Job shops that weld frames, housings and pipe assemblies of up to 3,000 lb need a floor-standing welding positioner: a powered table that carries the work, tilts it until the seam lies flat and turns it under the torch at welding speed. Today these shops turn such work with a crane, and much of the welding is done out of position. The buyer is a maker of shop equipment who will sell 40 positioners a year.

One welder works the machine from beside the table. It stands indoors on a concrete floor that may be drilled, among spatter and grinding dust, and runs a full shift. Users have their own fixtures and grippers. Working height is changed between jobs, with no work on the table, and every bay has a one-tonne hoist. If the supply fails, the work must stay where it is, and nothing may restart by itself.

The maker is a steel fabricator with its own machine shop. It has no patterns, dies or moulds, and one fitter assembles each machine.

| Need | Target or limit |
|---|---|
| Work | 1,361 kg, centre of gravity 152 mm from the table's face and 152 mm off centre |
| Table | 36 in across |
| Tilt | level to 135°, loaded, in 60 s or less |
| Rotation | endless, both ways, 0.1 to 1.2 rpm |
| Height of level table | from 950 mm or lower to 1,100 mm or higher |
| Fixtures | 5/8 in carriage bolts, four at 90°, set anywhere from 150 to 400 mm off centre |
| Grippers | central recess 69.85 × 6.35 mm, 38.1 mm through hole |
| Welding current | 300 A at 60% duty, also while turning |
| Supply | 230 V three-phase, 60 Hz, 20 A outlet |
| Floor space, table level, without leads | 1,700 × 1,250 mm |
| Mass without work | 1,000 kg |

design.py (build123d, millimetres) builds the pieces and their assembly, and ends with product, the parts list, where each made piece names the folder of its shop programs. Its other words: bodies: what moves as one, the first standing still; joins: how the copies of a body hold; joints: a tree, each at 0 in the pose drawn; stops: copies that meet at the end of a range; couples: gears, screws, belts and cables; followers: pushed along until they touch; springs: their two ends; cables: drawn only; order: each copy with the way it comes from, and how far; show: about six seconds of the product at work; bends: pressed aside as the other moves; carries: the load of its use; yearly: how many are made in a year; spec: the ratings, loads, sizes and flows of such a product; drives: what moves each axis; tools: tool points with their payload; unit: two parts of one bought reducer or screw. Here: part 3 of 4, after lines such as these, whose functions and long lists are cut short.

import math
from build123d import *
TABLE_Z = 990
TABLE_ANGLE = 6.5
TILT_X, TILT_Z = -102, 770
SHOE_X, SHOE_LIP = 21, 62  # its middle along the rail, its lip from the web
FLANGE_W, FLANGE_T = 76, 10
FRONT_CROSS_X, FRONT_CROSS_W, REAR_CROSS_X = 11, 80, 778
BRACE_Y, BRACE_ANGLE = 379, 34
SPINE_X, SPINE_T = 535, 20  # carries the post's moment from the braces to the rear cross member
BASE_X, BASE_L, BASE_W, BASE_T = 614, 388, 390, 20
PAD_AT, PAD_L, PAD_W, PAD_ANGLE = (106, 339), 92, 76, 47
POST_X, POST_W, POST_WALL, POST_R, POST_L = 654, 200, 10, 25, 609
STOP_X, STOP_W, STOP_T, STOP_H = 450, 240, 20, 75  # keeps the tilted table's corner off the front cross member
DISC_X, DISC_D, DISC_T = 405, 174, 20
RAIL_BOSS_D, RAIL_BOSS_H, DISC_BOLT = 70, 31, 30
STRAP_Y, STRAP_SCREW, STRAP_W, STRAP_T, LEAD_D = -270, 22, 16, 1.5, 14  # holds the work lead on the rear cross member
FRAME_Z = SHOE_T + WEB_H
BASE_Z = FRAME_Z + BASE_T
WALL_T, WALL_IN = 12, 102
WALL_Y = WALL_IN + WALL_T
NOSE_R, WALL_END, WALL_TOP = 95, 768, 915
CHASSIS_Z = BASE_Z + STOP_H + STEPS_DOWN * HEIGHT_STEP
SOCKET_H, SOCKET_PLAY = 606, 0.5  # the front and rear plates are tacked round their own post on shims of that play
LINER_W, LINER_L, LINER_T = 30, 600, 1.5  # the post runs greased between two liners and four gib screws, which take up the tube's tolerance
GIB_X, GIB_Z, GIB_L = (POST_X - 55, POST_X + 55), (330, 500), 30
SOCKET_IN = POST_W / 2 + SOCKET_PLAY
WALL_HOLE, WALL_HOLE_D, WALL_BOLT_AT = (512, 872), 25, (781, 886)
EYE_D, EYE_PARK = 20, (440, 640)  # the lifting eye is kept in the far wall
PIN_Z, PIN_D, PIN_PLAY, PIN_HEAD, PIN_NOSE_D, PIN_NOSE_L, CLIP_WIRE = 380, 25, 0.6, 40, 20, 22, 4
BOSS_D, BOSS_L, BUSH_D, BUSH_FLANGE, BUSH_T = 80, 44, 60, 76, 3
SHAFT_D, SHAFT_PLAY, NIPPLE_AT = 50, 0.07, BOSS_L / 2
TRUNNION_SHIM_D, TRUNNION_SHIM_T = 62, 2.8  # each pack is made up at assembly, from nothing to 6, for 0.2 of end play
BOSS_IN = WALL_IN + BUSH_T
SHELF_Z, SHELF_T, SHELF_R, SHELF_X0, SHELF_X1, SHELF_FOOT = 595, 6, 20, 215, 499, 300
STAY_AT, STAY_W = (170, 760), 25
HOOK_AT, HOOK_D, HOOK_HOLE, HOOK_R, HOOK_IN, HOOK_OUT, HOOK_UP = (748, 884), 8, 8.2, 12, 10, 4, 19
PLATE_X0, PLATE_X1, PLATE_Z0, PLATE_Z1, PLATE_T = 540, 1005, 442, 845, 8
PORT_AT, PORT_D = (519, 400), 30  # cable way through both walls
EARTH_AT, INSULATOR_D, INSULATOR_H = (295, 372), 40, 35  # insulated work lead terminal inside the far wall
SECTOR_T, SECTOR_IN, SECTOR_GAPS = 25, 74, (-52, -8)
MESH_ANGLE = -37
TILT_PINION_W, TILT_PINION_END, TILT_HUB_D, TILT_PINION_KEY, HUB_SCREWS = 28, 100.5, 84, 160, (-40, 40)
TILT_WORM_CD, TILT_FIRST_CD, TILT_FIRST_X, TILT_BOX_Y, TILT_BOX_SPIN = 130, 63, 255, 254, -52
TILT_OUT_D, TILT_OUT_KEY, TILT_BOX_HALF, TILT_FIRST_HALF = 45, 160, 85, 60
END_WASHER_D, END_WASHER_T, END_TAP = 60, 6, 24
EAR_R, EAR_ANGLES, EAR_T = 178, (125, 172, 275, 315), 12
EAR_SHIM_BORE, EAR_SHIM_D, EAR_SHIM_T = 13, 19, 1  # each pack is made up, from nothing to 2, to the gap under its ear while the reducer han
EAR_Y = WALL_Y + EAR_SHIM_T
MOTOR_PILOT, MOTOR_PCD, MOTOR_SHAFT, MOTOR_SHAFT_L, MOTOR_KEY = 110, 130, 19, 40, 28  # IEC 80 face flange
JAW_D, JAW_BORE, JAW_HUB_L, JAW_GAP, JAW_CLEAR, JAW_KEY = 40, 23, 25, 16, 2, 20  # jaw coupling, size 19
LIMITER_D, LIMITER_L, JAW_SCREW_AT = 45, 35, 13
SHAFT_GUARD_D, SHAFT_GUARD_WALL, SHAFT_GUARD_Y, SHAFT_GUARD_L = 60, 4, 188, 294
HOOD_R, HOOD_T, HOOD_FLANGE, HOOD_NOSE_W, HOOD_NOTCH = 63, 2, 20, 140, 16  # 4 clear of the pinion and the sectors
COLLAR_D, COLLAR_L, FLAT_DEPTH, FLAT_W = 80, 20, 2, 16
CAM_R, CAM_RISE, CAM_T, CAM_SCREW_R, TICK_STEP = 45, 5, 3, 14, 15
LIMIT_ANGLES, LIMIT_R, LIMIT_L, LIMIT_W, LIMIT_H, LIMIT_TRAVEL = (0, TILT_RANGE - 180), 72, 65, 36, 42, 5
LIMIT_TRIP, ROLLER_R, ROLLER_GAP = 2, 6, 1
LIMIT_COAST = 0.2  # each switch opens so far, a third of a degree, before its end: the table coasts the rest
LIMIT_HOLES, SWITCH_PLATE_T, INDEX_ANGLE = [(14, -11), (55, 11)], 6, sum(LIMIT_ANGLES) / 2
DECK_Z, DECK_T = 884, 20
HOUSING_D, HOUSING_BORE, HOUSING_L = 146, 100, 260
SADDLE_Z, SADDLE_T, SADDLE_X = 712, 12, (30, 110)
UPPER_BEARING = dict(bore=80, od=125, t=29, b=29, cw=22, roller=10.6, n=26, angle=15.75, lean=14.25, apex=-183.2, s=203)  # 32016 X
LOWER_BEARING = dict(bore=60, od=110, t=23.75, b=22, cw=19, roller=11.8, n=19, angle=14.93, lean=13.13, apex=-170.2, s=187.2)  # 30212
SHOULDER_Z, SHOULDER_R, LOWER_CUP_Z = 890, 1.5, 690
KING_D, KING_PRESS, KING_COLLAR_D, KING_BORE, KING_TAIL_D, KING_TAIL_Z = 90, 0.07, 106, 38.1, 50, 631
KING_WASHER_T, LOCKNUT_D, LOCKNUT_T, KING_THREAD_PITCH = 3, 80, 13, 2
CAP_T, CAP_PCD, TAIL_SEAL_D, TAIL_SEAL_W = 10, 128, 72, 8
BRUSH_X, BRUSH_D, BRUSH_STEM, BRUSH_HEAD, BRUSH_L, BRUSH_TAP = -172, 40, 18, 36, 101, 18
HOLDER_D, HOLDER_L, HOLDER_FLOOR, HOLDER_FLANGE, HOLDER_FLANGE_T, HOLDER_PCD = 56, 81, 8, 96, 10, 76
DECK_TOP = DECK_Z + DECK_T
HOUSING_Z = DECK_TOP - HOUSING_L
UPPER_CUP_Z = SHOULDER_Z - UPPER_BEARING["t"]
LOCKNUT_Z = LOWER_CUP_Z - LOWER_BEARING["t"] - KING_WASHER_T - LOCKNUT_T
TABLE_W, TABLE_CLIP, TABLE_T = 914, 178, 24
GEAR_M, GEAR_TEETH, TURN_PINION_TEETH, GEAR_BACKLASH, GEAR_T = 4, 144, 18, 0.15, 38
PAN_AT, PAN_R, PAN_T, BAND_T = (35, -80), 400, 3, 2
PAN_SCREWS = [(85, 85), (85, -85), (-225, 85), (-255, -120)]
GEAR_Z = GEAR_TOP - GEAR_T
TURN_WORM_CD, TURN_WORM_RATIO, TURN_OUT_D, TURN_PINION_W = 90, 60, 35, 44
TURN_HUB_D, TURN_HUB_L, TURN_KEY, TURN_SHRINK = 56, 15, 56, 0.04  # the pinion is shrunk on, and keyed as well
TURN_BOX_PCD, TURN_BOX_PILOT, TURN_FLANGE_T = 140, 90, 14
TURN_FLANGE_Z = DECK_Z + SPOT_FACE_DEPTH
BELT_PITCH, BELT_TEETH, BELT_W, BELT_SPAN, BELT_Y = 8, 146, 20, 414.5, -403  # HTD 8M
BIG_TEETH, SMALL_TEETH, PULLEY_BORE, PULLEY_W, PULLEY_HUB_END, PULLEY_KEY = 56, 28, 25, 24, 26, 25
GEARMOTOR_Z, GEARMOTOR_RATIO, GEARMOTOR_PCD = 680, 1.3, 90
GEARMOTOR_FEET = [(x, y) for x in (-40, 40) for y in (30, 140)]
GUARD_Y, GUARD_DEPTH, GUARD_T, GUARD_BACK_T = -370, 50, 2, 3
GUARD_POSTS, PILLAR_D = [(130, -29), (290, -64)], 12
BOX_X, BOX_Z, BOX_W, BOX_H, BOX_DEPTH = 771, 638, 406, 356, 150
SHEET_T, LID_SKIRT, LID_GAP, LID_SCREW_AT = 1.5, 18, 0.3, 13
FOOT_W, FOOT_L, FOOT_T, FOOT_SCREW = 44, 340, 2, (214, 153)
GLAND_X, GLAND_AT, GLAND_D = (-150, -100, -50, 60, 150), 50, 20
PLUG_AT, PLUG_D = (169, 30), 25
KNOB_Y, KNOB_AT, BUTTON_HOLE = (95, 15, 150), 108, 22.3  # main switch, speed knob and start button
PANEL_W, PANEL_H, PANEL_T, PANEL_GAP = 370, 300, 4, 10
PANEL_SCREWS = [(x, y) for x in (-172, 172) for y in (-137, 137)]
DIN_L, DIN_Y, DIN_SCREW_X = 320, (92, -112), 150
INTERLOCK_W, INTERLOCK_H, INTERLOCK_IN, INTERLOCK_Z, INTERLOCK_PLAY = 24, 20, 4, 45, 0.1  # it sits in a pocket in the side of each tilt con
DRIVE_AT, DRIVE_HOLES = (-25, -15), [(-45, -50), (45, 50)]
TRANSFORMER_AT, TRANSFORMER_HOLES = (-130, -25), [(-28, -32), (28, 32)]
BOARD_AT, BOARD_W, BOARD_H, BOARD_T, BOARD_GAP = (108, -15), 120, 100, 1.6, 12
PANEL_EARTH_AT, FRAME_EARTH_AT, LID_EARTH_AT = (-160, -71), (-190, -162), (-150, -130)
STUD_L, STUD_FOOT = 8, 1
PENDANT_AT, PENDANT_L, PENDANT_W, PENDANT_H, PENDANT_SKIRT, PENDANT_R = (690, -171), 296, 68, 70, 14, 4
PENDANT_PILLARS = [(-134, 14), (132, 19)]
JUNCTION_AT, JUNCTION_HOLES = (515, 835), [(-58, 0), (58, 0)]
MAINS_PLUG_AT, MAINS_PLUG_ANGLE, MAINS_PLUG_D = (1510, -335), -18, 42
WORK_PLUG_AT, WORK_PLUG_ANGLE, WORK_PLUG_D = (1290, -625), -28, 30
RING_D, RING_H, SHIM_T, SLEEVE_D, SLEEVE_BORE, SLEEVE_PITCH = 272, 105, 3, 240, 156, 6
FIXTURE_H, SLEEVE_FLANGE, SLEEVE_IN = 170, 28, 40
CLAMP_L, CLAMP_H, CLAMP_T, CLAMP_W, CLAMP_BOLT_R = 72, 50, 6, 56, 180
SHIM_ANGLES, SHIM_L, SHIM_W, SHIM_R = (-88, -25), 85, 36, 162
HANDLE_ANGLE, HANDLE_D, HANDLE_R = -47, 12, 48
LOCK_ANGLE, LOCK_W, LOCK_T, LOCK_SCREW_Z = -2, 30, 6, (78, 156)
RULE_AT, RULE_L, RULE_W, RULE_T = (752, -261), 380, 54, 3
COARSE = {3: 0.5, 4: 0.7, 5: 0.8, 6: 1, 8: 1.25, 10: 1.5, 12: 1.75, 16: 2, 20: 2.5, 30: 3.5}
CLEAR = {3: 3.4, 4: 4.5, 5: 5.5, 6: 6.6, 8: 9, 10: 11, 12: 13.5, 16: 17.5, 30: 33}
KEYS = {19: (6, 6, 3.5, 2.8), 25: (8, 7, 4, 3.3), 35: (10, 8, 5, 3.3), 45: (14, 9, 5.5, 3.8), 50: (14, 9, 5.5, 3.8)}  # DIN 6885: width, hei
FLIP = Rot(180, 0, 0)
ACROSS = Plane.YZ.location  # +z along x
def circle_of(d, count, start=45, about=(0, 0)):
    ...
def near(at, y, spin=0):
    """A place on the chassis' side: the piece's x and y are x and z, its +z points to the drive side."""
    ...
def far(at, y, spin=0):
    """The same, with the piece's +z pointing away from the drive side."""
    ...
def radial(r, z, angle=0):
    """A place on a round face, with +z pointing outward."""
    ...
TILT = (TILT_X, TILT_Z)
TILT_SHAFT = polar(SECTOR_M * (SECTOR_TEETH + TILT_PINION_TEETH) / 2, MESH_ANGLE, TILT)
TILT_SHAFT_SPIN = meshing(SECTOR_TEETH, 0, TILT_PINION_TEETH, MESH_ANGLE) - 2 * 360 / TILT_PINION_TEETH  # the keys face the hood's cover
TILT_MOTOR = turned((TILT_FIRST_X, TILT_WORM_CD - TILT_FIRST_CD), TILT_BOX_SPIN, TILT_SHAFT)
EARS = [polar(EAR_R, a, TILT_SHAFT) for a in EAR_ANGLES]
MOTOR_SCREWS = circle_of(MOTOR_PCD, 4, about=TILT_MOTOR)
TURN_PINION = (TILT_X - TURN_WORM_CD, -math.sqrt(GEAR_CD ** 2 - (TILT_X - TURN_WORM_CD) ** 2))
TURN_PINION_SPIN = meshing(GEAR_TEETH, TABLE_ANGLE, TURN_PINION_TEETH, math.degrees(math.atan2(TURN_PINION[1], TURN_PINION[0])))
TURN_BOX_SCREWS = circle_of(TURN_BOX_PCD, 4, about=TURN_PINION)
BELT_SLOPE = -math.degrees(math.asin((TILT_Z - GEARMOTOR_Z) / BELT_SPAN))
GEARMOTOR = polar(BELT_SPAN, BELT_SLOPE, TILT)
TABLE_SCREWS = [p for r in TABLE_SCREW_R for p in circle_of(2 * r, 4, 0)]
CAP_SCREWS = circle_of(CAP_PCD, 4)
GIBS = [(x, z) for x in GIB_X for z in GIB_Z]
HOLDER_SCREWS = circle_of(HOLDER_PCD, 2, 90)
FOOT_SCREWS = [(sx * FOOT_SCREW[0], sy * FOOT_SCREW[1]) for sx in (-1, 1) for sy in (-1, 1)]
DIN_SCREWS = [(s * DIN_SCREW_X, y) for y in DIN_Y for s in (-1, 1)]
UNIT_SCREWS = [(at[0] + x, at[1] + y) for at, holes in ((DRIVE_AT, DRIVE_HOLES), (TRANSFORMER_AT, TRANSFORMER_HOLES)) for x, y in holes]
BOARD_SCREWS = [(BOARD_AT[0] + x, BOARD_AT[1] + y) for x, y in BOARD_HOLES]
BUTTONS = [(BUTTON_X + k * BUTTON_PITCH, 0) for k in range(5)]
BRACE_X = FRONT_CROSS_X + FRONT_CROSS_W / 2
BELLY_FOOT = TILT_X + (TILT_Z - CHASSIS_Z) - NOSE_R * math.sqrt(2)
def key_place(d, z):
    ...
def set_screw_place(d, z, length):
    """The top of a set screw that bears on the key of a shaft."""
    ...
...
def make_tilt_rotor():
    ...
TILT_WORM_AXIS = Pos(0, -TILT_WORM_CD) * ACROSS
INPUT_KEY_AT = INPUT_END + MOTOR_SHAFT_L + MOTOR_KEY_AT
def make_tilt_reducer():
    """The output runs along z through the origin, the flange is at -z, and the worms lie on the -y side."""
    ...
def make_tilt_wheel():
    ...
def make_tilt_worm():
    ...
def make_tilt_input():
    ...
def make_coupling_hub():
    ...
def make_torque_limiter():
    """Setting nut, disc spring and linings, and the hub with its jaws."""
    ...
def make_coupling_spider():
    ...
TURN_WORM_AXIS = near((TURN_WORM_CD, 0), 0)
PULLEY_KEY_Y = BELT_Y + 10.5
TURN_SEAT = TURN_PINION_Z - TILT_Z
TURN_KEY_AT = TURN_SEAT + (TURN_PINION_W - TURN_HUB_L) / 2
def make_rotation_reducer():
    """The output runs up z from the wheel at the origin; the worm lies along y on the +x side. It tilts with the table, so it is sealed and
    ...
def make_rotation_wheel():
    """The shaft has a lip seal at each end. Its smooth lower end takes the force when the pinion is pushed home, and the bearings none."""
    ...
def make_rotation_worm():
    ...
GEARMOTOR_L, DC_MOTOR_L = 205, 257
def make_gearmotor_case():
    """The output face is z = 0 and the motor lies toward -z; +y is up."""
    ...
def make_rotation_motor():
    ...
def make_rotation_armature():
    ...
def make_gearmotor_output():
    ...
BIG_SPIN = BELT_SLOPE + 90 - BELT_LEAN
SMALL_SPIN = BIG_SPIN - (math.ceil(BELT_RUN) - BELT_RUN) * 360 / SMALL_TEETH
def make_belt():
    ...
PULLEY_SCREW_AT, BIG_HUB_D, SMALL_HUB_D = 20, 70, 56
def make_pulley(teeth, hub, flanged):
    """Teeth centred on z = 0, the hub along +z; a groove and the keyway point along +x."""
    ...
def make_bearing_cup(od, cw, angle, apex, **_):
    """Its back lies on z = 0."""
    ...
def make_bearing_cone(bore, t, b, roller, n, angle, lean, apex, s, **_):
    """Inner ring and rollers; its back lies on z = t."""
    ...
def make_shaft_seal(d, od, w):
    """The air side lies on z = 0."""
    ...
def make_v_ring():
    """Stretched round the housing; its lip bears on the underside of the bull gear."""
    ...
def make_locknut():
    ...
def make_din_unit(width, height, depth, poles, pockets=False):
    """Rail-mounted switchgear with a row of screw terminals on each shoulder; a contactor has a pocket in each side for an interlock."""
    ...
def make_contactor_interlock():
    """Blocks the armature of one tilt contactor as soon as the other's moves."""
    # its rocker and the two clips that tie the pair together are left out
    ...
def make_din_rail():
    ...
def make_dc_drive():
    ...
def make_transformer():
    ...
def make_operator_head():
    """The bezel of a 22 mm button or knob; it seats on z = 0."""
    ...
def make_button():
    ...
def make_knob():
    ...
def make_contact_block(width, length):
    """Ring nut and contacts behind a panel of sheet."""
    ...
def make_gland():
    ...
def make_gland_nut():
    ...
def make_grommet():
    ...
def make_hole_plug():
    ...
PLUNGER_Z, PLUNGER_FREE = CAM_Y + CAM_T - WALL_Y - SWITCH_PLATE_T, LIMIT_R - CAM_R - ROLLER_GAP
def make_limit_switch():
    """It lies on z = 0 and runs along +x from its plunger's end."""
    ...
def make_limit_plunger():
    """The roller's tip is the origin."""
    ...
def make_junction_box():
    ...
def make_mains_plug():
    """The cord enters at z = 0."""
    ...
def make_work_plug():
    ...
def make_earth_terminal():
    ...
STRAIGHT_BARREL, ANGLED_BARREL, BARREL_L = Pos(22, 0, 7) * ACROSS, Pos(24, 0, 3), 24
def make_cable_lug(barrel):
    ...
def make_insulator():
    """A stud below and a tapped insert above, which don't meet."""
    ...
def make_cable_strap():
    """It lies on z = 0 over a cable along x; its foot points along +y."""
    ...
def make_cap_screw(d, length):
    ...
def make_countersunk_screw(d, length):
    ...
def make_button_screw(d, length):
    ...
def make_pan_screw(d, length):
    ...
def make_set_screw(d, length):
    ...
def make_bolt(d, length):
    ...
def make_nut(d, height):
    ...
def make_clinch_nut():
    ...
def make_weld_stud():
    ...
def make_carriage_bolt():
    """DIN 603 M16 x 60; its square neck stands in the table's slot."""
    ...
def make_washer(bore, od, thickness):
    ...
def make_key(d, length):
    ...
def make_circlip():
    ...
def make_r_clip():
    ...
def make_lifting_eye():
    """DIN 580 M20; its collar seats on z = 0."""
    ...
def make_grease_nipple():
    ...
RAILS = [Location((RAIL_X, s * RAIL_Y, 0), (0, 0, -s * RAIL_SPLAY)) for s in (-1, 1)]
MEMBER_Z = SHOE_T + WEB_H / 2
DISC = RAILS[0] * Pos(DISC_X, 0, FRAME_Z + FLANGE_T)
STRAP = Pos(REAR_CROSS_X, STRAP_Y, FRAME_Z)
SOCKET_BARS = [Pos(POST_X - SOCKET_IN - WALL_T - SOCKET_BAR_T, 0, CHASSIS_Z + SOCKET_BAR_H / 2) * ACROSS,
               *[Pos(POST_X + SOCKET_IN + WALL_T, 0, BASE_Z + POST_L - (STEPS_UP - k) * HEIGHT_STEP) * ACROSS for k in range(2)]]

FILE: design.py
BOSSES = [side(at, s * BOSS_IN, spin) for at, spin in ((TILT, -90), (TILT_SHAFT, 90)) for s, side in ((-1, near), (1, far))]
BUSHES = [*BOSSES[:3], BOSSES[3] * Pos(0, 0, BOSS_L) * FLIP]  # the last goes in from outside, once the cross shaft's key has passed its boss
HEIGHT = far((POST_X, PIN_Z), 0) * Pos(0, 0, WALL_Y) * FLIP
CROSS = far(TILT_SHAFT, 0, TILT_SHAFT_SPIN)
HOOD = near(TILT_SHAFT, 0, MESH_ANGLE) * Pos(-HOOD_R, 0) * Rot(0, 90, 0)
TILT_BOX = far(TILT_SHAFT, TILT_BOX_Y, TILT_BOX_SPIN)
MOTOR = near(TILT_MOTOR, -WALL_Y)
DRIVE_LINE = far(TILT_MOTOR, 0, 90)
SPIDERS = [DRIVE_LINE * Pos(0, 0, y) for y in (DRIVE_SHAFT_Y0 - JAW_GAP, DRIVE_SHAFT_Y1)]
HUBS = [place for spider in SPIDERS for place in (spider, spider * Pos(0, 0, JAW_GAP) * FLIP)]  # the first is the torque limiter's
COLLARS = [far(TILT, -SECTOR_IN, 180), near(TILT, SECTOR_IN, 180)]
CAMS = [far(TILT, CAM_Y + CAM_T), near(TILT, CAM_Y + CAM_T, 180)]
LIMITS = [far(TILT, WALL_Y + SWITCH_PLATE_T, a) * Pos(LIMIT_R, 0) for a in LIMIT_ANGLES]
LIMIT_PRESSED = (LIMIT_TRIP + LIMIT_COAST, 0)
TURN_BOX = Pos(*TURN_PINION, TILT_Z)
TURN_OUT = TURN_BOX * Rot(0, 0, TURN_PINION_SPIN)
TURN_IN = TURN_BOX * TURN_WORM_AXIS * Rot(0, 0, BIG_SPIN)
SIDE_BOX = near(GEARMOTOR, GUARD_Y)
SIDE_OUT = near(GEARMOTOR, GUARD_Y, SMALL_SPIN)
PULLEYS = [far(TILT, BELT_Y, BIG_SPIN), far(GEARMOTOR, BELT_Y, SMALL_SPIN)]
GUARD = near(TILT, GUARD_Y)
TABLE = Location((0, 0, TABLE_Z), (0, 0, TABLE_ANGLE))
GEAR = TABLE * Pos(0, 0, GEAR_Z - TABLE_Z)
LOWER_RACE = Pos(0, 0, LOWER_CUP_Z) * FLIP
EARTH = near(EARTH_AT, WALL_IN - INSULATOR_H)
SHOE_LUG = Pos(BRUSH_X, 0, GEAR_Z - BRUSH_L) * FLIP  # the earth strap leaves it beside the tilt axis, so its loop stays off the tilted table
LUGS = [EARTH * Rot(0, 0, 155), EARTH * Pos(0, 0, 3) * Rot(0, 0, -80)]
BOX = near((BOX_X, BOX_Z), -WALL_Y - PLATE_T - FOOT_T)
LID = BOX * Pos(0, 0, LID_Z) * FLIP
PANEL = BOX * Pos(0, 0, PANEL_GAP + PANEL_T)
BOARD_Z = BOARD_GAP - PANEL_T
BOX_TOP = BOX_Z + BOX_H / 2
PENDANT = Pos(*PENDANT_AT, BOX_TOP)
PENDANT_TOP = PENDANT * Pos(0, 0, PENDANT_H)
KEYPAD = [PENDANT_TOP * Pos(*at) for at in BUTTONS]
KNOBS = [BOX * on_side(BOX_W, BOX_H, "-x", y, KNOB_AT) for y in KNOB_Y]
GLANDS = [BOX * on_side(BOX_W, BOX_H, "-y", x, GLAND_AT) for x in GLAND_X] + [PENDANT * on_side(PENDANT_L, PENDANT_W, *CASE_HOLES[0][:3])]
EARTH_POINTS = [PANEL * Pos(*PANEL_EARTH_AT), BOX * Location((*FRAME_EARTH_AT, SHEET_T), 90), LID * Pos(*LID_EARTH_AT, SHEET_T + STUD_FOOT)]  # panel, box and chassis, lid
MAINS_PLUG = Location((*MAINS_PLUG_AT, MAINS_PLUG_D / 2), (0, 0, MAINS_PLUG_ANGLE)) * ACROSS
WORK_PLUG = Location((*WORK_PLUG_AT, WORK_PLUG_D / 2), (0, 0, WORK_PLUG_ANGLE)) * ACROSS
JUNCTION = far(JUNCTION_AT, WALL_Y)
CLAMPS = [TABLE * Rot(0, 0, a) for a in range(45, 360, 90)]
LOCK = TABLE * radial(RING_D / 2, sum(LOCK_SCREW_Z) / 2, LOCK_ANGLE)
# switchgear: x along its rail, the rail, then width, height, depth and poles
SWITCHGEAR = {"Fuse holder": ([-115], 0, 54, 80, 70, 3), "Contactor": ([-62, -15, 32], 0, 45, 78, 90, 5), "Overload relay": ([79], 0, 45, 70, 80, 4),
              "Power supply": ([123], 0, 40, 90, 100, 4), "Terminal block": ([-90, -10, 70], 1, 75, 48, 46, 12), "Phase relay": ([-140], 1, 22.5, 70, 70, 3)}
(_, UP_X, DOWN_X), CONTACTOR_RAIL, CONTACTOR_W = SWITCHGEAR["Contactor"][:3]


def switchgear(name, **features):
    places, rail, *sizes = SWITCHGEAR[name]
    unit = make_din_unit(*sizes, **features)
    return [PANEL * Pos(x, DIN_Y[rail]) * unit for x in places]


def each(places, piece):
    return [place * piece for place in places]


def on(place, points, z=0, turn=Location()):
    return [place * Pos(x, y, z) * turn for x, y in points]


if __name__ == "__main__":
    assembly = Compound(children=[
        # base
        *each([RAILS[0] * Pos(SHOE_X, -SHOE_LIP), RAILS[1] * Location((SHOE_X, SHOE_LIP), 180)], make_rail_shoe()),  # Rail shoe
        *each(on(RAILS[0], [(0, 0)], MEMBER_Z) + on(RAILS[1], [(0, 0)], MEMBER_Z), make_rail_web()),  # Rail web
        *each([rail * Pos(0, 0, FRAME_Z + FLANGE_T / 2) for rail in RAILS], make_rail_flange()),  # Rail flange
        Location((FRONT_CROSS_X, 0, MEMBER_Z), (0, 0, 90)) * make_front_cross_member(),  # Front cross member-1
        Location((REAR_CROSS_X, 0, MEMBER_Z), (0, 0, 90)) * make_rear_cross_member(),  # Rear cross member-1
        *each([Location((BRACE_X, -BRACE_Y, MEMBER_Z), (0, 0, BRACE_ANGLE)), Location((BRACE_X, BRACE_Y, MEMBER_Z), (0, 0, -BRACE_ANGLE)) * FLIP], make_brace()),  # Brace
        Pos(SPINE_X, 0, MEMBER_Z) * make_spine(),  # Spine-1
        *each([Location((PAD_AT[0], s * PAD_AT[1], FRAME_Z), (0, 0, -s * PAD_ANGLE)) for s in (-1, 1)], make_pad()),  # Pad
        Pos(BASE_X, 0, FRAME_Z) * make_base_plate(),  # Base plate-1
        Pos(POST_X, 0, BASE_Z) * make_post(),  # Post-1
        Pos(POST_X, 0, BASE_Z + POST_L - WALL_T) * make_post_cap(),  # Post cap-1
        Pos(STOP_X, 0, BASE_Z) * make_height_stop(),  # Height stop-1
        DISC * make_rail_boss(),  # Rail boss-1
        DISC * Pos(0, 0, RAIL_BOSS_H) * make_rail_disc(),  # Rail disc-1
        DISC * Pos(0, 0, RAIL_BOSS_H + DISC_T) * make_bolt(DISC_BOLT, 50),  # Disc bolt-1
        STRAP * make_cable_strap(),  # Cable strap-1
        STRAP * Pos(0, STRAP_SCREW, STRAP_T) * make_bolt(6, 10),  # Strap screw-1
        # chassis
        near((0, 0), -WALL_IN) * make_near_side_plate(),  # Near side plate-1
        near((0, 0), WALL_Y) * make_far_side_plate(),  # Far side plate-1
        *each([Pos(POST_X - SOCKET_IN - WALL_T, 0, CHASSIS_Z) * ACROSS, Pos(POST_X + SOCKET_IN, 0, WALL_TOP - 1 - SOCKET_H) * ACROSS], make_socket_plate()),  # Socket plate
        *each([near((x, CHASSIS_Z), LINER_T - WALL_IN) for x in GIB_X], make_socket_liner()),  # Socket liner
        *each([far(at, SOCKET_IN + GIB_L) for at in GIBS], make_set_screw(16, GIB_L)),  # Gib screw
        *each([far(at, WALL_Y) for at in GIBS], make_nut(16, 8)),  # Gib nut
        *each(SOCKET_BARS, make_socket_bar()),  # Socket bar
        Location((BELLY_FOOT, 0, CHASSIS_Z), (0, 45, 0)) * make_belly_plate(),  # Belly plate-1
        *each(BOSSES, make_bearing_boss()),  # Bearing boss
        *each(BUSHES, make_bush()),  # Bush
        *each([boss * radial(BOSS_D / 2, NIPPLE_AT) for boss in BOSSES] + [radial(HOUSING_D / 2, HOUSING_Z + HOUSING_NIPPLE)], make_grease_nipple()),  # Grease nipple
        Pos(0, 0, SHELF_Z) * make_shelf(),  # Shelf-1

        near(GEARMOTOR, -WALL_Y) * make_motor_collar(),  # Motor collar-1
        near(STAY_AT, -WALL_Y) * make_guard_stay(),  # Guard stay-1
        near(HOOK_AT, -WALL_Y, 90) * make_hook(),  # Hook-1
        near(WALL_BOLT_AT, -WALL_Y) * make_bolt(16, 20),  # Wall bolt-1
        far(EYE_PARK, WALL_Y) * make_lifting_eye(),  # Lifting eye-1
        near((BOX_X, BOX_Z), -WALL_Y) * make_box_plate(),  # Box plate-1
        *each([near(PORT_AT, -WALL_IN), far(PORT_AT, WALL_IN)], make_grommet()),  # Grommet
        HEIGHT * make_height_pin(),  # Height pin-1
        HEIGHT * Pos(0, 0, PIN_CLIP_AT) * make_r_clip(),  # R-clip-1
        # tilt drive
        CROSS * make_cross_shaft(),  # Cross shaft-1
        CROSS * make_tilt_pinion(),  # Tilt pinion-1
        CROSS * key_place(SHAFT_D, 0) * make_key(SHAFT_D, TILT_PINION_KEY),  # Tilt pinion key-1
        *each([CROSS * set_screw_place(SHAFT_D, z, 12) for z in HUB_SCREWS], make_set_screw(10, 12)),  # Pinion set screw
        HOOD * make_pinion_hood(),  # Pinion hood-1
        *each(on(HOOD, HOOD_SCREWS, HOOD_DEPTH - HOOD_T, FLIP), make_clinch_nut()),  # Hood nut
        HOOD * Pos(0, 0, HOOD_DEPTH) * make_hood_cover(),  # Hood cover-1
        *each(on(HOOD, HOOD_SCREWS, HOOD_DEPTH + HOOD_T), make_pan_screw(4, 8)),  # Hood screw
        CROSS * key_place(TILT_OUT_D, TILT_BOX_Y) * make_key(TILT_OUT_D, TILT_OUT_KEY),  # Cross shaft key-1
        TILT_BOX * make_tilt_reducer(),  # Tilt reducer-1
        CROSS * Pos(0, 0, TILT_BOX_Y) * make_tilt_wheel(),  # Tilt wheel-1
        TILT_BOX * TILT_WORM_AXIS * make_tilt_worm(),  # Tilt worm-1
        DRIVE_LINE * Pos(0, 0, TILT_BOX_Y) * make_tilt_input(),  # Tilt input-1
        *each([far(at, WALL_Y) for at in EARS], make_washer(EAR_SHIM_BORE, EAR_SHIM_D, EAR_SHIM_T)),  # Reducer shim
        *each([far(at, EAR_Y + EAR_T) for at in EARS], make_bolt(12, 25)),  # Reducer bolt
        CROSS * Pos(0, 0, TILT_BOX_Y + TILT_BOX_HALF) * make_washer(CLEAR[12], END_WASHER_D, END_WASHER_T),  # End washer-1
        CROSS * Pos(0, 0, TILT_BOX_Y + TILT_BOX_HALF + END_WASHER_T) * make_bolt(12, 25),  # End bolt-1
        MOTOR * make_tilt_motor(),  # Tilt motor-1
        MOTOR * Rot(0, 0, 90) * make_tilt_rotor(),  # Tilt rotor-1
        *each([far(at, -WALL_IN) for at in MOTOR_SCREWS], make_cap_screw(8, 25)),  # Motor screw
        HUBS[0] * make_torque_limiter(),  # Torque limiter-1
        *each(HUBS[1:], make_coupling_hub()),  # Coupling hub
        *each(SPIDERS, make_coupling_spider()),  # Coupling spider
        near(TILT_MOTOR, SHAFT_GUARD_Y) * make_shaft_guard(),  # Shaft guard-1
        DRIVE_LINE * make_drive_shaft(),  # Drive shaft-1
        *each([DRIVE_LINE * key_place(MOTOR_SHAFT, y) for y in (-WALL_Y - MOTOR_KEY_AT, TILT_BOX_Y + INPUT_KEY_AT)], make_key(MOTOR_SHAFT, MOTOR_KEY)),  # Motor key
        *each([DRIVE_LINE * key_place(MOTOR_SHAFT, y) for y in DRIVE_SHAFT_KEYS], make_key(MOTOR_SHAFT, JAW_KEY)),  # Drive shaft key
        *each([hub * set_screw_place(MOTOR_SHAFT, -JAW_SCREW_AT, 8) for hub in HUBS], make_set_screw(5, 8)),  # Coupling set screw
        # cradle
        *each([near(TILT, -SECTOR_IN), near(TILT, SECTOR_IN + SECTOR_T)], make_sector()),  # Sector
        Pos(0, 0, DECK_Z) * make_deck(),  # Deck-1
        Pos(0, 0, HOUSING_Z) * make_king_pin_housing(),  # King pin housing-1
        *each([Location((0, 0, SADDLE_Z), (0, 0, a)) for a in (0, 180)], make_saddle()),  # Saddle
        *each(COLLARS, make_trunnion_collar()),  # Trunnion collar
        far(TILT, 0, 180) * make_trunnion_pin(),  # Trunnion pin-1
        *each([near(TILT, -SECTOR_IN - SECTOR_T), far(TILT, SECTOR_IN + SECTOR_T)], make_washer(SHAFT_D, TRUNNION_SHIM_D, TRUNNION_SHIM_T)),  # Trunnion shim
        *each([collar * radial(SHAFT_D / 2 - FLAT_DEPTH + 16, COLLAR_L / 2) for collar in COLLARS], make_set_screw(12, 16)),  # Trunnion set screw
        *each(CAMS, make_limit_cam()),  # Limit cam
        *each(on(CAMS[0], CAM_SCREWS, CAM_T), make_cap_screw(6, 16)),  # Cam screw
        far(TILT, WALL_Y) * make_switch_plate(),  # Switch plate-1
        *each(LIMITS, make_limit_switch()),  # Limit switch
        *each([limit * Pos(pressed - PLUNGER_FREE, 0, PLUNGER_Z) for limit, pressed in zip(LIMITS, LIMIT_PRESSED)], make_limit_plunger()),  # Limit plunger
        *each(on(far(TILT, WALL_Y), SWITCH_PLATE_HOLES, SWITCH_PLATE_T + LIMIT_H), make_cap_screw(5, 60)),  # Switch screw
        Pos(0, 0, DECK_TOP) * make_gear_guard_floor(),  # Gear guard floor-1
        Pos(*PAN_AT, DECK_TOP) * make_gear_guard_band(),  # Gear guard band-1
        *each(on(Location(), PAN_SCREWS, DECK_TOP + PAN_T), make_button_screw(6, 12)),  # Gear guard screw
        Pos(0, 0, UPPER_CUP_Z) * make_bearing_cup(**UPPER_BEARING),  # Upper cup-1
        Pos(0, 0, UPPER_CUP_Z) * make_bearing_cone(**UPPER_BEARING),  # Upper cone-1
        LOWER_RACE * make_bearing_cup(**LOWER_BEARING),  # Lower cup-1
        LOWER_RACE * make_bearing_cone(**LOWER_BEARING),  # Lower cone-1
        Pos(0, 0, DECK_TOP) * make_v_ring(),  # Upper seal-1
        Pos(0, 0, HOUSING_Z - CAP_T + 0.5) * make_shaft_seal(KING_TAIL_D, TAIL_SEAL_D, TAIL_SEAL_W),  # Lower seal-1
        Pos(0, 0, HOUSING_Z) * make_housing_cap(),  # Housing cap-1
        *each(on(Location(), CAP_SCREWS, HOUSING_Z - CAP_T, FLIP), make_cap_screw(6, 20)),  # Housing cap screw
        Pos(BRUSH_X, 0, DECK_TOP - HOLDER_L) * make_shoe_holder(),  # Shoe holder-1
        *each(on(Pos(BRUSH_X, 0), HOLDER_SCREWS, DECK_Z - HOLDER_FLANGE_T, FLIP), make_washer(6.4, 18, 1.6)),  # Holder washer
        *each(on(Pos(BRUSH_X, 0), HOLDER_SCREWS, DECK_Z - HOLDER_FLANGE_T - 1.6, FLIP), make_cap_screw(6, 25)),  # Holder screw
        Pos(BRUSH_X, 0, SPRING_Z) * make_shoe_spring(),  # Shoe spring-1
        Pos(BRUSH_X, 0, GEAR_Z) * make_ground_shoe(),  # Ground shoe-1
        near(EARTH_AT, WALL_IN) * make_insulator(),  # Insulator-1
        SHOE_LUG * make_cable_lug(ANGLED_BARREL),  # Angled lug-1
        *each(LUGS, make_cable_lug(STRAIGHT_BARREL)),  # Cable lug
        *each([lug * Pos(0, 0, 3) for lug in (SHOE_LUG, LUGS[1])], make_washer(10.5, 18, 2)),  # Lug washer
        *each([lug * Pos(0, 0, 5) for lug in (SHOE_LUG, LUGS[1])], make_bolt(10, 20)),  # Earth bolt
        # table
        TABLE * Pos(0, 0, -TABLE_T) * make_table(),  # Table-1
        *each(on(GEAR, TABLE_SCREWS, GEAR_T), make_table_spacer()),  # Table spacer
        GEAR * make_bull_gear(),  # Bull gear-1
        *each(on(GEAR, TABLE_SCREWS, 0, FLIP), make_countersunk_screw(16, 70)),  # Table screw
        GEAR * Pos(0, 0, GEAR_T) * make_king_pin(),  # King pin-1
        Pos(0, 0, LOCKNUT_Z + LOCKNUT_T) * make_washer(LOWER_BEARING["bore"] + 0.1, 75, KING_WASHER_T),  # King pin washer-1
        Pos(0, 0, LOCKNUT_Z) * make_locknut(),  # Locknut-1
        # rotation drive
        TURN_BOX * make_rotation_reducer(),  # Rotation reducer-1
        TURN_OUT * make_rotation_wheel(),  # Rotation wheel-1
        TURN_IN * make_rotation_worm(),  # Rotation worm-1
        *each(on(Location(), TURN_BOX_SCREWS, TURN_FLANGE_Z - TURN_FLANGE_T, FLIP), make_bolt(10, 30)),  # Deck screw
        TURN_OUT * Pos(0, 0, TURN_SEAT) * make_rotation_pinion(),  # Rotation pinion-1
        TURN_OUT * key_place(TURN_OUT_D, TURN_KEY_AT) * make_key(TURN_OUT_D, TURN_KEY),  # Rotation pinion key-1
        TURN_OUT * Pos(0, 0, TURN_SEAT + TURN_PINION_W) * make_circlip(),  # Circlip-1
        SIDE_BOX * make_gearmotor_case(),  # Gearmotor case-1
        SIDE_BOX * Pos(0, 0, -GEARMOTOR_L) * make_rotation_motor(),  # Rotation motor-1
        SIDE_BOX * Pos(0, 0, -GEARMOTOR_L) * make_rotation_armature(),  # Rotation armature-1
        SIDE_OUT * make_gearmotor_output(),  # Gearmotor output-1
        *each(on(Location(), SHELF_SCREWS, SHELF_Z - SHELF_T, FLIP), make_washer(10.5, 20, 2)),  # Shelf washer
        *each(on(Location(), SHELF_SCREWS, SHELF_Z - SHELF_T - 2, FLIP), make_bolt(10, 25)),  # Shelf bolt
        PULLEYS[0] * make_pulley(BIG_TEETH, BIG_HUB_D, False),  # Big pulley-1
        PULLEYS[1] * make_pulley(SMALL_TEETH, SMALL_HUB_D, True),  # Small pulley-1
        *each([place * key_place(PULLEY_BORE, PULLEY_KEY_Y - BELT_Y) for place in PULLEYS], make_key(PULLEY_BORE, PULLEY_KEY)),  # Pulley key
        *each([place * set_screw_place(PULLEY_BORE, PULLEY_SCREW_AT, 12) for place in PULLEYS], make_set_screw(6, 12)),  # Pulley set screw
        near(TILT, BELT_Y, BELT_SLOPE) * make_belt(),  # Belt-1
        GUARD * make_guard_back(),  # Guard back-1
        *each(on(GUARD, GUARD_SCREWS, GUARD_BACK_T), make_bolt(8, 16)),  # Guard bolt
        GUARD * make_guard_rim(),  # Guard rim-1
        GUARD * Pos(0, 0, GUARD_DEPTH - GUARD_T) * make_guard_face(),  # Guard face-1
        *each(on(GUARD, GUARD_POSTS, GUARD_DEPTH - GUARD_T, FLIP), make_guard_post()),  # Guard post
        *each(on(GUARD, GUARD_POSTS, 0, FLIP), make_cap_screw(6, 12)),  # Guard screw
        # control box
        BOX * make_control_box(),  # Control box-1
        *each([BOX * Rot(0, 0, a) * Pos(FOOT_SCREW[0], 0, -FOOT_T) for a in (0, 180)], make_box_foot()),  # Box foot
        *each(on(BOX, FOOT_SCREWS), make_button_screw(6, 8)),  # Box screw
        LID * make_box_lid(),  # Box lid-1
        LID * Pos(0, 0, SHEET_T) * make_lid_gasket(),  # Lid gasket-1
        *each([LID * on_side(LID_W, LID_H, *hole[:3]) for hole in LID_HOLES], make_pan_screw(4, 8)),  # Lid screw
        *each([BOX * on_side(BOX_W, BOX_H, *hole[:3]) * Pos(0, 0, -SHEET_T) * FLIP for hole in BOX_HOLES[-3:]], make_clinch_nut()),  # Lid nut
        *each(on(BOX, PANEL_SCREWS), make_washer(5, STANDOFF_HOLE[5], PANEL_GAP)),  # Panel standoff
        PANEL * Pos(0, 0, -PANEL_T) * make_panel(),  # Panel-1
        *each(on(PANEL, PANEL_SCREWS), make_pan_screw(5, 10)),  # Panel screw
        *each(on(PANEL, [(0, y) for y in DIN_Y]), make_din_rail()),  # DIN rail
        *each(on(PANEL, DIN_SCREWS, 1) + on(PANEL, UNIT_SCREWS, 3), make_pan_screw(4, 8)),  # Unit screw
        *each(EARTH_POINTS, make_earth_terminal()),  # Earth terminal
        *each([place * Pos(0, 0, 0.8) for place in EARTH_POINTS], make_washer(4.3, 8, 0.5)),  # Earth lock washer
        EARTH_POINTS[0] * Pos(0, 0, 1.3) * make_pan_screw(4, 8),  # Earth screw-1
        EARTH_POINTS[1] * Pos(0, 0, 1.3) * make_pan_screw(4, 10),  # Frame earth screw-1
        EARTH_POINTS[2] * Pos(0, 0, -STUD_FOOT) * make_weld_stud(),  # Earth stud-1
        EARTH_POINTS[2] * Pos(0, 0, 1.3) * make_nut(4, 3.2),  # Earth nut-1
        *switchgear("Fuse holder"),  # Fuse holder
        *switchgear("Contactor", pockets=True),  # Contactor
        PANEL * Pos((UP_X + DOWN_X) / 2, DIN_Y[CONTACTOR_RAIL], INTERLOCK_Z) * make_contactor_interlock(),  # Contactor interlock-1
        *switchgear("Overload relay"),  # Overload relay
        *switchgear("Power supply"),  # Power supply
        *switchgear("Terminal block"),  # Terminal block
        *switchgear("Phase relay"),  # Phase relay
        PANEL * Pos(*DRIVE_AT) * make_dc_drive(),  # DC drive-1
        PANEL * Pos(*TRANSFORMER_AT) * make_transformer(),  # Transformer-1
        *each(on(PANEL, BOARD_SCREWS, -PANEL_T), make_washer(3, STANDOFF_HOLE[3], BOARD_GAP)),  # Board standoff
        PANEL * Pos(*BOARD_AT, BOARD_Z) * make_control_board(),  # Control board-1
        *each(on(PANEL, BOARD_SCREWS, BOARD_Z + BOARD_T), make_pan_screw(3, 6)),  # Board screw
        KNOBS[0] * make_operator_head(),  # Main switch head-1
        KNOBS[0] * make_knob(),  # Main switch knob-1
        KNOBS[0] * make_contact_block(44, 44),  # Main switch block-1
        KNOBS[1] * make_operator_head(),  # Speed head-1
        KNOBS[1] * make_knob(),  # Speed knob-1
        KNOBS[1] * make_contact_block(30, 36),  # Speed block-1
        KNOBS[2] * make_operator_head(),  # Start head-1
        KNOBS[2] * make_button(),  # Start button-1
        KNOBS[2] * make_contact_block(30, 40),  # Start block-1
        *each(GLANDS, make_gland()),  # Gland
        *each(GLANDS, make_gland_nut()),  # Gland nut
        BOX * on_side(BOX_W, BOX_H, "+y", *PLUG_AT) * make_hole_plug(),  # Hole plug-1
        JUNCTION * make_junction_box(),  # Junction box-1
        *each(on(JUNCTION, JUNCTION_HOLES, 4), make_cap_screw(5, 12)),  # Junction screw
        MAINS_PLUG * make_mains_plug(),  # Mains plug-1
        WORK_PLUG * make_work_plug(),  # Work lead plug-1
        # pendant
        PENDANT * make_pendant_case(),  # Pendant case-1
        PENDANT_TOP * FLIP * make_pendant_lid(),  # Pendant lid-1
        *each(on(PENDANT, PENDANT_PILLARS, SHEET_T), make_pendant_pillar()),  # Pendant pillar
        *each(on(PENDANT_TOP, PENDANT_PILLARS), make_pan_screw(4, 8)),  # Pendant screw
        *each(KEYPAD[:4], make_operator_head()),  # Button head
        *each(KEYPAD[:4], make_button()),  # Button
        *each(KEYPAD[:4], make_contact_block(30, 40)),  # Button block
        KEYPAD[4] * make_operator_head(),  # Stop head-1
        KEYPAD[4] * make_button(),  # Stop button-1
        KEYPAD[4] * make_contact_block(30, 40),  # Stop block-1
        # the user's fixture and rule
        TABLE * make_fixture_ring(),  # Fixture ring-1
        TABLE * make_fixture_sleeve(),  # Fixture sleeve-1
        *each([clamp * Location((RING_D / 2, 0), -90) for clamp in CLAMPS], make_fixture_foot()),  # Fixture foot
        *each([TABLE * Rot(0, 0, a) * Pos(SHIM_R, 0) for a in SHIM_ANGLES], make_fixture_shim()),  # Fixture shim
        TABLE * Rot(0, 0, HANDLE_ANGLE) * Pos(math.sqrt((RING_D / 2) ** 2 - (HANDLE_R - HANDLE_D / 2) ** 2), 0, FIXTURE_H - SLEEVE_FLANGE / 2) * make_fixture_handle(),  # Fixture handle-1
        LOCK * make_fixture_lock(),  # Fixture lock-1
        *each([TABLE * radial(RING_D / 2 + LOCK_T, z, LOCK_ANGLE) for z in LOCK_SCREW_Z], make_bolt(6, 12)),  # Fixture screw
        *each([clamp * Pos(CLAMP_BOLT_R, 0, -TABLE_T) * FLIP for clamp in CLAMPS], make_carriage_bolt()),  # Fixture bolt
        *each([clamp * Pos(CLAMP_BOLT_R, 0, CLAMP_T) for clamp in CLAMPS], make_washer(17, 30, 3)),  # Fixture washer
        *each([clamp * Pos(CLAMP_BOLT_R, 0, CLAMP_T + 3) for clamp in CLAMPS], make_nut(16, 14.8)),  # Fixture nut
        Pos(*RULE_AT, BOX_TOP) * make_rule(),  # Rule-1
    ])


# ======================================================================== product

S235, S355, C45, CRMO, DC01 = "mild steel S235", "structural steel S355", "steel C45", "alloy steel 42CrMo4", "steel DC01"
GREY, YELLOW, BEIGE, ORANGE, BRIGHT, BLACKENED = "#2b2f33 paint", "#d08a1c paint", "#a99a72 paint", "#c8741e paint", "steel", "blackened steel"
X, Y, Z = Vector(1, 0, 0), Vector(0, 1, 0), Vector(0, 0, 1)


def made(count, material, finish, **more):
    return count, {"material": material, "finish": finish, **more}


def standard(count, name, **more):
    return count, {"bought": name, **more}


def unit(count, name, material, finish, grams, **more):
    return count, {"bought": name, "material": material, "finish": finish, "grams": grams, **more}


def thread(d, place, z0, z1, male=False, pitch=None):
    """A thread along the z axis of a place."""
    return {"male": male, "d": d, "pitch": pitch or COARSE[d], "from": (place * Pos(0, 0, z0)).position, "to": (place * Pos(0, 0, z1)).position}


def taps(d, places, depth):
    return [thread(d, place, 0, -depth) for place in places]


def key(count, d, length):
    width, height = KEYS[d][:2]
    return unit(count, f"parallel key DIN6885 A {width} x {height} x {length}", C45, BRIGHT, round(width * height * length * 0.0075))


def pulley(teeth, hub, grams):
    return unit(1, f"timing pulley HTD 8M, {teeth} teeth, {BELT_W} mm belt, bore 25, keyway 8", "cast iron", BLACKENED, grams, threads=taps(6, [radial(hub / 2, PULLEY_SCREW_AT)], (hub - PULLEY_BORE) / 2 - KEYS[PULLEY_BORE][3]))


def operator(count, name, head, button, block, colour):
    """The three parts of a 22 mm button or knob."""
    return {head: unit(count, name, "zinc", "#6f6a60 paint", 22, threads=[thread(22, HERE, 0, -18, True, 1.5)]), button: unit(count, name, "PC", colour, 4),
            block: unit(count, name, "PA6-GF30 V0", "grey plastic", 45, threads=[thread(22, HERE, -SHEET_T, -19, False, 1.5)])}


HERE = Location()
TILT_REDUCER = "double worm reducer, size 63/130, 600:1, self-locking, 45 mm hollow shaft, 19 mm input shaft, 1650 N m"
TILT_BRAKE_MOTOR = "brake motor IEC 80 B14, long stack, 1.1 kW, 1750 rpm, 230 V three-phase, 10 N m spring brake with fast-acting rectifier"
JAW_COUPLING = "jaw coupling, size 19, bores 19 with keyway, 98 Shore A spider, 17 N m"
JAW_THREAD = taps(5, [radial(JAW_D / 2, -JAW_SCREW_AT)], (JAW_D - MOTOR_SHAFT) / 2 - KEYS[MOTOR_SHAFT][3])
TURN_REDUCER = "worm reducer, size 90, 60:1, sealed and filled for life with synthetic fluid grease for any position, self-locking at rest, long bearing flange, 35 mm output shaft, 320 N m"
DC_GEARMOTOR = "DC gear motor 180 V, 0.75 kW, 1750 rpm, with 1.3:1 in-line helical gearbox and enclosed 4 N m spring brake, 24 V DC"
LIMIT_SWITCH = "roller plunger limit switch, 1 NC, opens at 2 of 5 mm, 24 V 3 A, IP67"
UPPER_TAPER, LOWER_TAPER = "taper roller bearing 32016 X, 80 x 125 x 29", "taper roller bearing 30212, 60 x 110 x 23.75"
CABLE_GLAND = "nylon gland M20 with locknut, for cable to 13 mm"

# each table: name -> copies, entry
BASE_PIECES = {
    "Rail shoe": made(2, S235, GREY), "Rail web": made(2, S235, GREY), "Rail flange": made(2, S235, GREY),
    "Front cross member": made(1, S355, GREY), "Rear cross member": made(1, S355, GREY), "Brace": made(2, S355, GREY),
    "Spine": made(1, S355, GREY), "Pad": made(2, S355, GREY), "Base plate": made(1, S355, GREY), "Post": made(1, S355, GREY), "Post cap": made(1, S355, GREY), "Height stop": made(1, S355, GREY),
    "Rail boss": made(1, S235, GREY, threads=[thread(DISC_BOLT, HERE, 0, RAIL_BOSS_H)]), "Rail disc": made(1, S235, "#4a4640 paint"),
    "Disc bolt": unit(1, "hexagon bolt M30 x 50, class 8.8", "bolt steel 23MnB4", "zinc steel", 515, threads=[thread(DISC_BOLT, HERE, 0, -50, True)]),
    "Cable strap": unit(1, "one-hole cable strap for a 14 mm cable", DC01, "zinc steel", 10), "Strap screw": standard(1, "ISO4017 M6x10"),
    "Mains plug": unit(1, "locking mains plug NEMA L15-20P, 250 V 20 A, three-phase and earth", "PA6", "black plastic", 130),
    "Work lead plug": unit(1, "welding cable plug 35-50, 400 A", "brass C360", "black plastic", 140),
}
CHASSIS_PIECES = {
    "Near side plate": made(1, S355, GREY), "Far side plate": made(1, S355, GREY), "Socket plate": made(2, S355, GREY), "Socket bar": made(3, S355, GREY), "Belly plate": made(1, S355, GREY),
    "Socket liner": made(2, DC01, BRIGHT), "Gib screw": standard(4, "ISO4026 M16x30"), "Gib nut": standard(4, "ISO4035 M16"), "Wall bolt": standard(1, "ISO4017 M16x20"),
    "Lifting eye": unit(1, "eye bolt DIN580 M20, 1200 kg, steel C15E, zinc-plated", "forged steel C15E", "zinc steel", 419, threads=[thread(EYE_D, HERE, 0, -30, True)]),
    "Insulator": unit(1, "standoff insulator 40 x 35, glass polyester, M10 stud and M10 insert", "bakelite", "#8c2a1e plastic", 110,
                      threads=[thread(10, HERE, 0, 1 - WALL_T, True), thread(10, HERE, INSULATOR_H, INSULATOR_H - 15)]),
    "Bearing boss": made(4, S355, GREY), "Bush": made(4, "phosphor bronze", "bronze"),
    "Shelf": made(1, S235, "#8a6d22 paint"), "Motor collar": made(1, S235, GREY), "Guard stay": made(1, S235, GREY), "Hook": made(1, S235, GREY), "Box plate": made(1, S235, GREY),
    "Shaft guard": made(1, S235, GREY), "Grommet": unit(2, "rubber grommet for a 30 mm hole, 24 mm bore, 12 mm panel", "rubber", "black rubber", 9),
    "Pinion hood": made(1, DC01, GREY), "Hood nut": standard(4, "CLINCH M4"), "Hood cover": made(1, DC01, GREY), "Hood screw": standard(4, "ISO7045 M4x8"),
    "Tilt reducer": unit(1, TILT_REDUCER, "cast iron", GREY, 40000), "Reducer bolt": standard(4, "ISO4017 M12x25"),
    "Reducer shim": unit(4, "pack of shim rings DIN 988, 13 x 19, made up to 1", "spring steel", BRIGHT, 1.2),
    "Tilt motor": unit(1, TILT_BRAKE_MOTOR, "cast iron", "#33383d paint", 14500, threads=taps(8, on(HERE, circle_of(MOTOR_PCD, 4), 0, FLIP), 14)), "Motor screw": standard(4, "ISO4762 M8x25"),

    "Switch plate": made(1, S235, "zinc steel"), "Limit switch": unit(2, LIMIT_SWITCH, "zinc", "#35506e paint", 210), "Switch screw": standard(4, "ISO4762 M5x60"),
    "Gearmotor case": unit(1, DC_GEARMOTOR, "cast iron", "#6b6240 paint", 12000, threads=taps(8, on(HERE, circle_of(GEARMOTOR_PCD, 4)), 18)
                           + taps(10, [Location((x, SHELF_Z - GEARMOTOR_Z, -y), (90, 0, 0)) for x, y in GEARMOTOR_FEET], 22)),
    "Rotation motor": unit(1, DC_GEARMOTOR, S235, "#33383d paint", 11000), "Shelf washer": standard(4, "ISO7089 M10"), "Shelf bolt": standard(4, "ISO4017 M10x25"),
    "Belt": unit(1, f"timing belt HTD 8M, {BELT_W} wide, endless, {BELT_TEETH * BELT_PITCH} long, {BELT_TEETH} teeth", "rubber CR", "black rubber", 130),
    "Guard back": made(1, S235, GREY), "Guard rim": made(1, DC01, "#5a4a2c paint"), "Guard face": made(1, DC01, YELLOW), "Guard post": made(2, S235, YELLOW),
    "Guard bolt": standard(5, "ISO4017 M8x16"), "Guard screw": standard(2, "ISO4762 M6x12"),
    "Control box": made(1, DC01, BEIGE), "Box foot": made(2, DC01, BEIGE), "Box screw": standard(4, "ISO7380 M6x8"),
    "Box lid": made(1, DC01, BEIGE), "Lid gasket": made(1, "foam", "black foam"), "Lid screw": standard(3, "ISO7045 M4x8"), "Lid nut": standard(3, "CLINCH M4"),
    "Panel standoff": standard(4, "STANDOFF M5x10"), "Panel": made(1, "galvanised steel DX51D", "zinc steel"), "Panel screw": standard(4, "ISO7045 M5x10"),
    "DIN rail": unit(2, "DIN rail 35 x 7.5, 320 long", "galvanised steel DX51D", "zinc steel", 110), "Unit screw": standard(8, "ISO7045 M4x8"),
    "Earth terminal": unit(3, "crimp ring terminal for M4, 2.5 mm2", "copper", "tin", 1), "Earth lock washer": unit(3, "serrated lock washer DIN 6798, M4", "spring steel", "zinc steel", 0.2),
    "Earth screw": standard(1, "ISO7045 M4x8"), "Frame earth screw": standard(1, "ISO7045 M4x10"), "Earth nut": standard(1, "ISO4032 M4"),
    "Earth stud": unit(1, "weld stud ISO 13918 PT, M4 x 8", S235, "copper", 1, threads=[thread(4, HERE, STUD_FOOT, STUD_L, True)]),
    "Fuse holder": unit(1, "three-pole fuse holder with 10 x 38 fuses, 16 A gG", "PA6 V0", "light grey plastic", 200),
    "Contactor": unit(3, "contactor 9 A AC-3, 20 A AC-1, coil 24 V DC, 1 NO and 1 NC auxiliary", "PA6-GF30 V0", "dark grey plastic", 480),
    "Contactor interlock": unit(1, "mechanical interlock for a reversing pair of 9 A contactors, with joining clips", "PA6-GF30 V0", "light grey plastic", 6),
    "Overload relay": unit(1, "overload relay 4 to 6 A, 1 NC", "PA6-GF30 V0", "dark grey plastic", 150),
    "Phase relay": unit(1, "phase sequence and phase loss relay, 230 V three-phase, 1 NO", "PC V0", "light grey plastic", 90),
    "Power supply": unit(1, "DIN rail power supply 115 V to 24 V 2.5 A", "PC V0", "light grey plastic", 330),
    "Terminal block": unit(3, "DIN rail terminal block, 12 poles, 4 mm2, 600 V 32 A", "PA6 V0", "grey plastic", 120),
    "DC drive": unit(1, "regenerative DC drive, 230 V in, 180 V 5 A out, with isolated inputs, a motor overload trip (I x t, 150% for 15 s), a relay for the motor's spring brake and a dynamic brake on loss of supply or trip", "FR4", "#2f6b3a plastic", 400),
    "Transformer": unit(1, "control transformer 230 to 115 V, 75 VA, fused", "electrical steel M400-50A", "black paint", 1600),
    "Board standoff": standard(4, "STANDOFF M3x12"), "Control board": made(1, "FR4", "green"), "Board screw": standard(4, "ISO7045 M3x6"),
    **operator(1, "rotary load-break switch 22 mm, three poles, 230 V 20 A", "Main switch head", "Main switch knob", "Main switch block", "black plastic"),
    **operator(1, "panel potentiometer 22 mm, 5 kilohm, with knob", "Speed head", "Speed knob", "Speed block", "black plastic"),
    **operator(1, "industrial push button 22 mm, green, momentary, 1 NO, 24 V", "Start head", "Start button", "Start block", "#1f8a3c plastic"),
    "Gland": unit(6, CABLE_GLAND, "PA6", "dark grey plastic", 13, threads=[thread(GLAND_D, HERE, 0, -9, True, 1.5)]),
    "Gland nut": unit(6, CABLE_GLAND, "PA6", "dark grey plastic", 2, threads=[thread(GLAND_D, HERE, -SHEET_T, -SHEET_T - 6, False, 1.5)]),
    "Hole plug": unit(1, "rubber sealing plug for a 25 mm hole, IP65, 1.5 mm panel", "rubber", "#a99a72 rubber", 3),
    "Junction box": unit(1, "junction box 100 x 90 x 70 with terminals, glands and foot switch socket", "aluminium A380", GREY, 600), "Junction screw": standard(2, "ISO4762 M5x12"),
    "Pendant case": made(1, DC01, ORANGE), "Pendant lid": made(1, DC01, "#8d7550 paint"), "Pendant pillar": made(2, S235, ORANGE), "Pendant screw": standard(2, "ISO7045 M4x8"),
    **operator(4, "industrial push button 22 mm, momentary, 1 NO, 24 V", "Button head", "Button", "Button block", "black plastic"),
    **operator(1, "industrial push button 22 mm, momentary, 1 NC, 24 V", "Stop head", "Stop button", "Stop block", "#d8262c plastic"),
    "Rule": unit(1, "aluminium straightedge, 15 in", "aluminium 6063-T6", "#e2c450 paint", 160, prop=True),
}
TILT_SHAFT_PIECES = {
    "Cross shaft": made(1, CRMO, BRIGHT), "Tilt pinion": made(1, CRMO, BRIGHT), "Tilt pinion key": key(1, SHAFT_D, TILT_PINION_KEY), "Pinion set screw": standard(2, "ISO4026 M10x12"),
    "Cross shaft key": key(1, TILT_OUT_D, TILT_OUT_KEY), "Tilt wheel": unit(1, TILT_REDUCER, "phosphor bronze", "bronze", 13000),
    "End washer": unit(1, "shaft end washer 13.5 x 60 x 6", C45, "zinc steel", 125), "End bolt": standard(1, "ISO4017 M12x25"),
}
TILT_ROTOR_PIECES = {
    "Tilt input": unit(1, TILT_REDUCER, "case-hardening steel 16MnCr5", BRIGHT, 620), "Tilt rotor": unit(1, TILT_BRAKE_MOTOR, C45, BRIGHT, 5000),
    "Torque limiter": unit(1, "friction torque limiter with jaws of size 19, bore 19 with keyway, set to 9 N m", C45, BLACKENED, 310, threads=JAW_THREAD),
    "Coupling hub": unit(3, JAW_COUPLING, C45, BLACKENED, 210, threads=JAW_THREAD), "Coupling spider": unit(2, JAW_COUPLING, "TPU", "#c0281e rubber", 9),
    "Drive shaft": made(1, C45, BRIGHT), "Motor key": key(2, MOTOR_SHAFT, MOTOR_KEY), "Drive shaft key": key(2, MOTOR_SHAFT, JAW_KEY), "Coupling set screw": standard(4, "ISO4026 M5x8"),
}
CRADLE_PIECES = {
    "Sector": made(2, CRMO, GREY), "Deck": made(1, S355, GREY), "King pin housing": made(1, S355, GREY), "Saddle": made(2, S355, GREY), "Trunnion collar": made(2, S355, GREY),
    "Trunnion pin": made(1, CRMO, BRIGHT), "Trunnion set screw": standard(2, "ISO4026 M12x16"), "Limit cam": made(2, S235, "zinc steel"), "Cam screw": standard(2, "ISO4762 M6x16"),
    "Trunnion shim": unit(2, "pack of shim rings DIN 988, 50 x 62, made up to 2.8", "spring steel", BRIGHT, 23),
    "Gear guard floor": made(1, S235, GREY), "Gear guard band": made(1, DC01, GREY), "Gear guard screw": standard(4, "ISO7380 M6x12"),
    "Upper cup": unit(1, UPPER_TAPER, "bearing steel 100Cr6", "ground steel", 400), "Lower cup": unit(1, LOWER_TAPER, "bearing steel 100Cr6", "ground steel", 290),
    "Upper seal": unit(1, "V-ring V-140 L, nbr", "rubber", "black rubber", 16), "Lower seal": unit(1, "rotary shaft seal 50 x 72 x 8, type A, nbr", "rubber", "black rubber", 37),
    "Housing cap": made(1, S355, GREY), "Housing cap screw": standard(4, "ISO4762 M6x20"),
    "Shoe holder": made(1, "phenolic laminate", "#6b3f22 plastic"), "Shoe spring": made(1, "spring steel", BRIGHT),
    "Holder washer": unit(2, "large washer ISO 7093, 6.4 x 18 x 1.6", S235, "zinc steel", 3), "Holder screw": standard(2, "ISO4762 M6x25"),
    "Rotation reducer": unit(1, TURN_REDUCER, "aluminium A380", GREY, 8000), "Deck screw": standard(4, "ISO4017 M10x30"),
}
TABLE_PIECES = {
    "Table": made(1, S355, "#8f9499 steel"), "Table spacer": made(8, S355, BRIGHT), "Bull gear": made(1, C45, BRIGHT), "Table screw": unit(8, "countersunk socket screw M16 x 70, class 10.9", "bolt steel 23MnB4", BLACKENED, 125, threads=[thread(16, HERE, -10, -70, True)]),
    "King pin": made(1, C45, BRIGHT, threads=[thread(LOWER_BEARING["bore"], HERE, *KING_THREAD, True, KING_THREAD_PITCH)]),
    "King pin washer": unit(1, "support washer DIN 988, 60 x 75 x 3", "spring steel", BRIGHT, 37),
    "Locknut": unit(1, "shaft nut with locking insert KMK12, M60 x 2", C45, BRIGHT, 200, threads=[thread(LOWER_BEARING["bore"], HERE, 0, LOCKNUT_T, False, KING_THREAD_PITCH)]),
    "Upper cone": unit(1, UPPER_TAPER, "bearing steel 100Cr6", "ground steel", 870), "Lower cone": unit(1, LOWER_TAPER, "bearing steel 100Cr6", "ground steel", 590),
    "Fixture ring": made(1, S355, "#5c5f63 steel", threads=[thread(SLEEVE_D, HERE, RING_TOP - SLEEVE_IN - 5, RING_TOP, False, SLEEVE_PITCH)]),
    "Fixture sleeve": made(1, S355, "#6d7177 steel", threads=[thread(SLEEVE_D, HERE, RING_TOP - SLEEVE_IN, RING_TOP, True, SLEEVE_PITCH)]),
    "Fixture foot": made(4, S235, "#5c5f63 steel"), "Fixture shim": made(2, S235, "#5c5f63 steel"),
    "Fixture handle": made(1, S235, BRIGHT), "Fixture lock": made(1, S235, "#5c5f63 steel"),
    "Fixture screw": standard(2, "ISO4017 M6x12"),
    "Fixture bolt": unit(4, "carriage bolt M16 x 60, DIN 603, class 8.8", "bolt steel 23MnB4", "zinc steel", 160, threads=[thread(16, HERE, -22, -60, True)]),
    "Fixture washer": standard(4, "ISO7089 M16"), "Fixture nut": standard(4, "ISO4032 M16"),
}
TURN_PINION_PIECES = {
    "Rotation wheel": unit(1, TURN_REDUCER, "phosphor bronze", BRIGHT, 5000), "Rotation pinion": made(1, CRMO, BRIGHT), "Rotation pinion key": key(1, TURN_OUT_D, TURN_KEY),
    "Circlip": unit(1, "shaft circlip DIN 471 35 x 1.5", "spring steel", BLACKENED, 4, flexible=True),
}
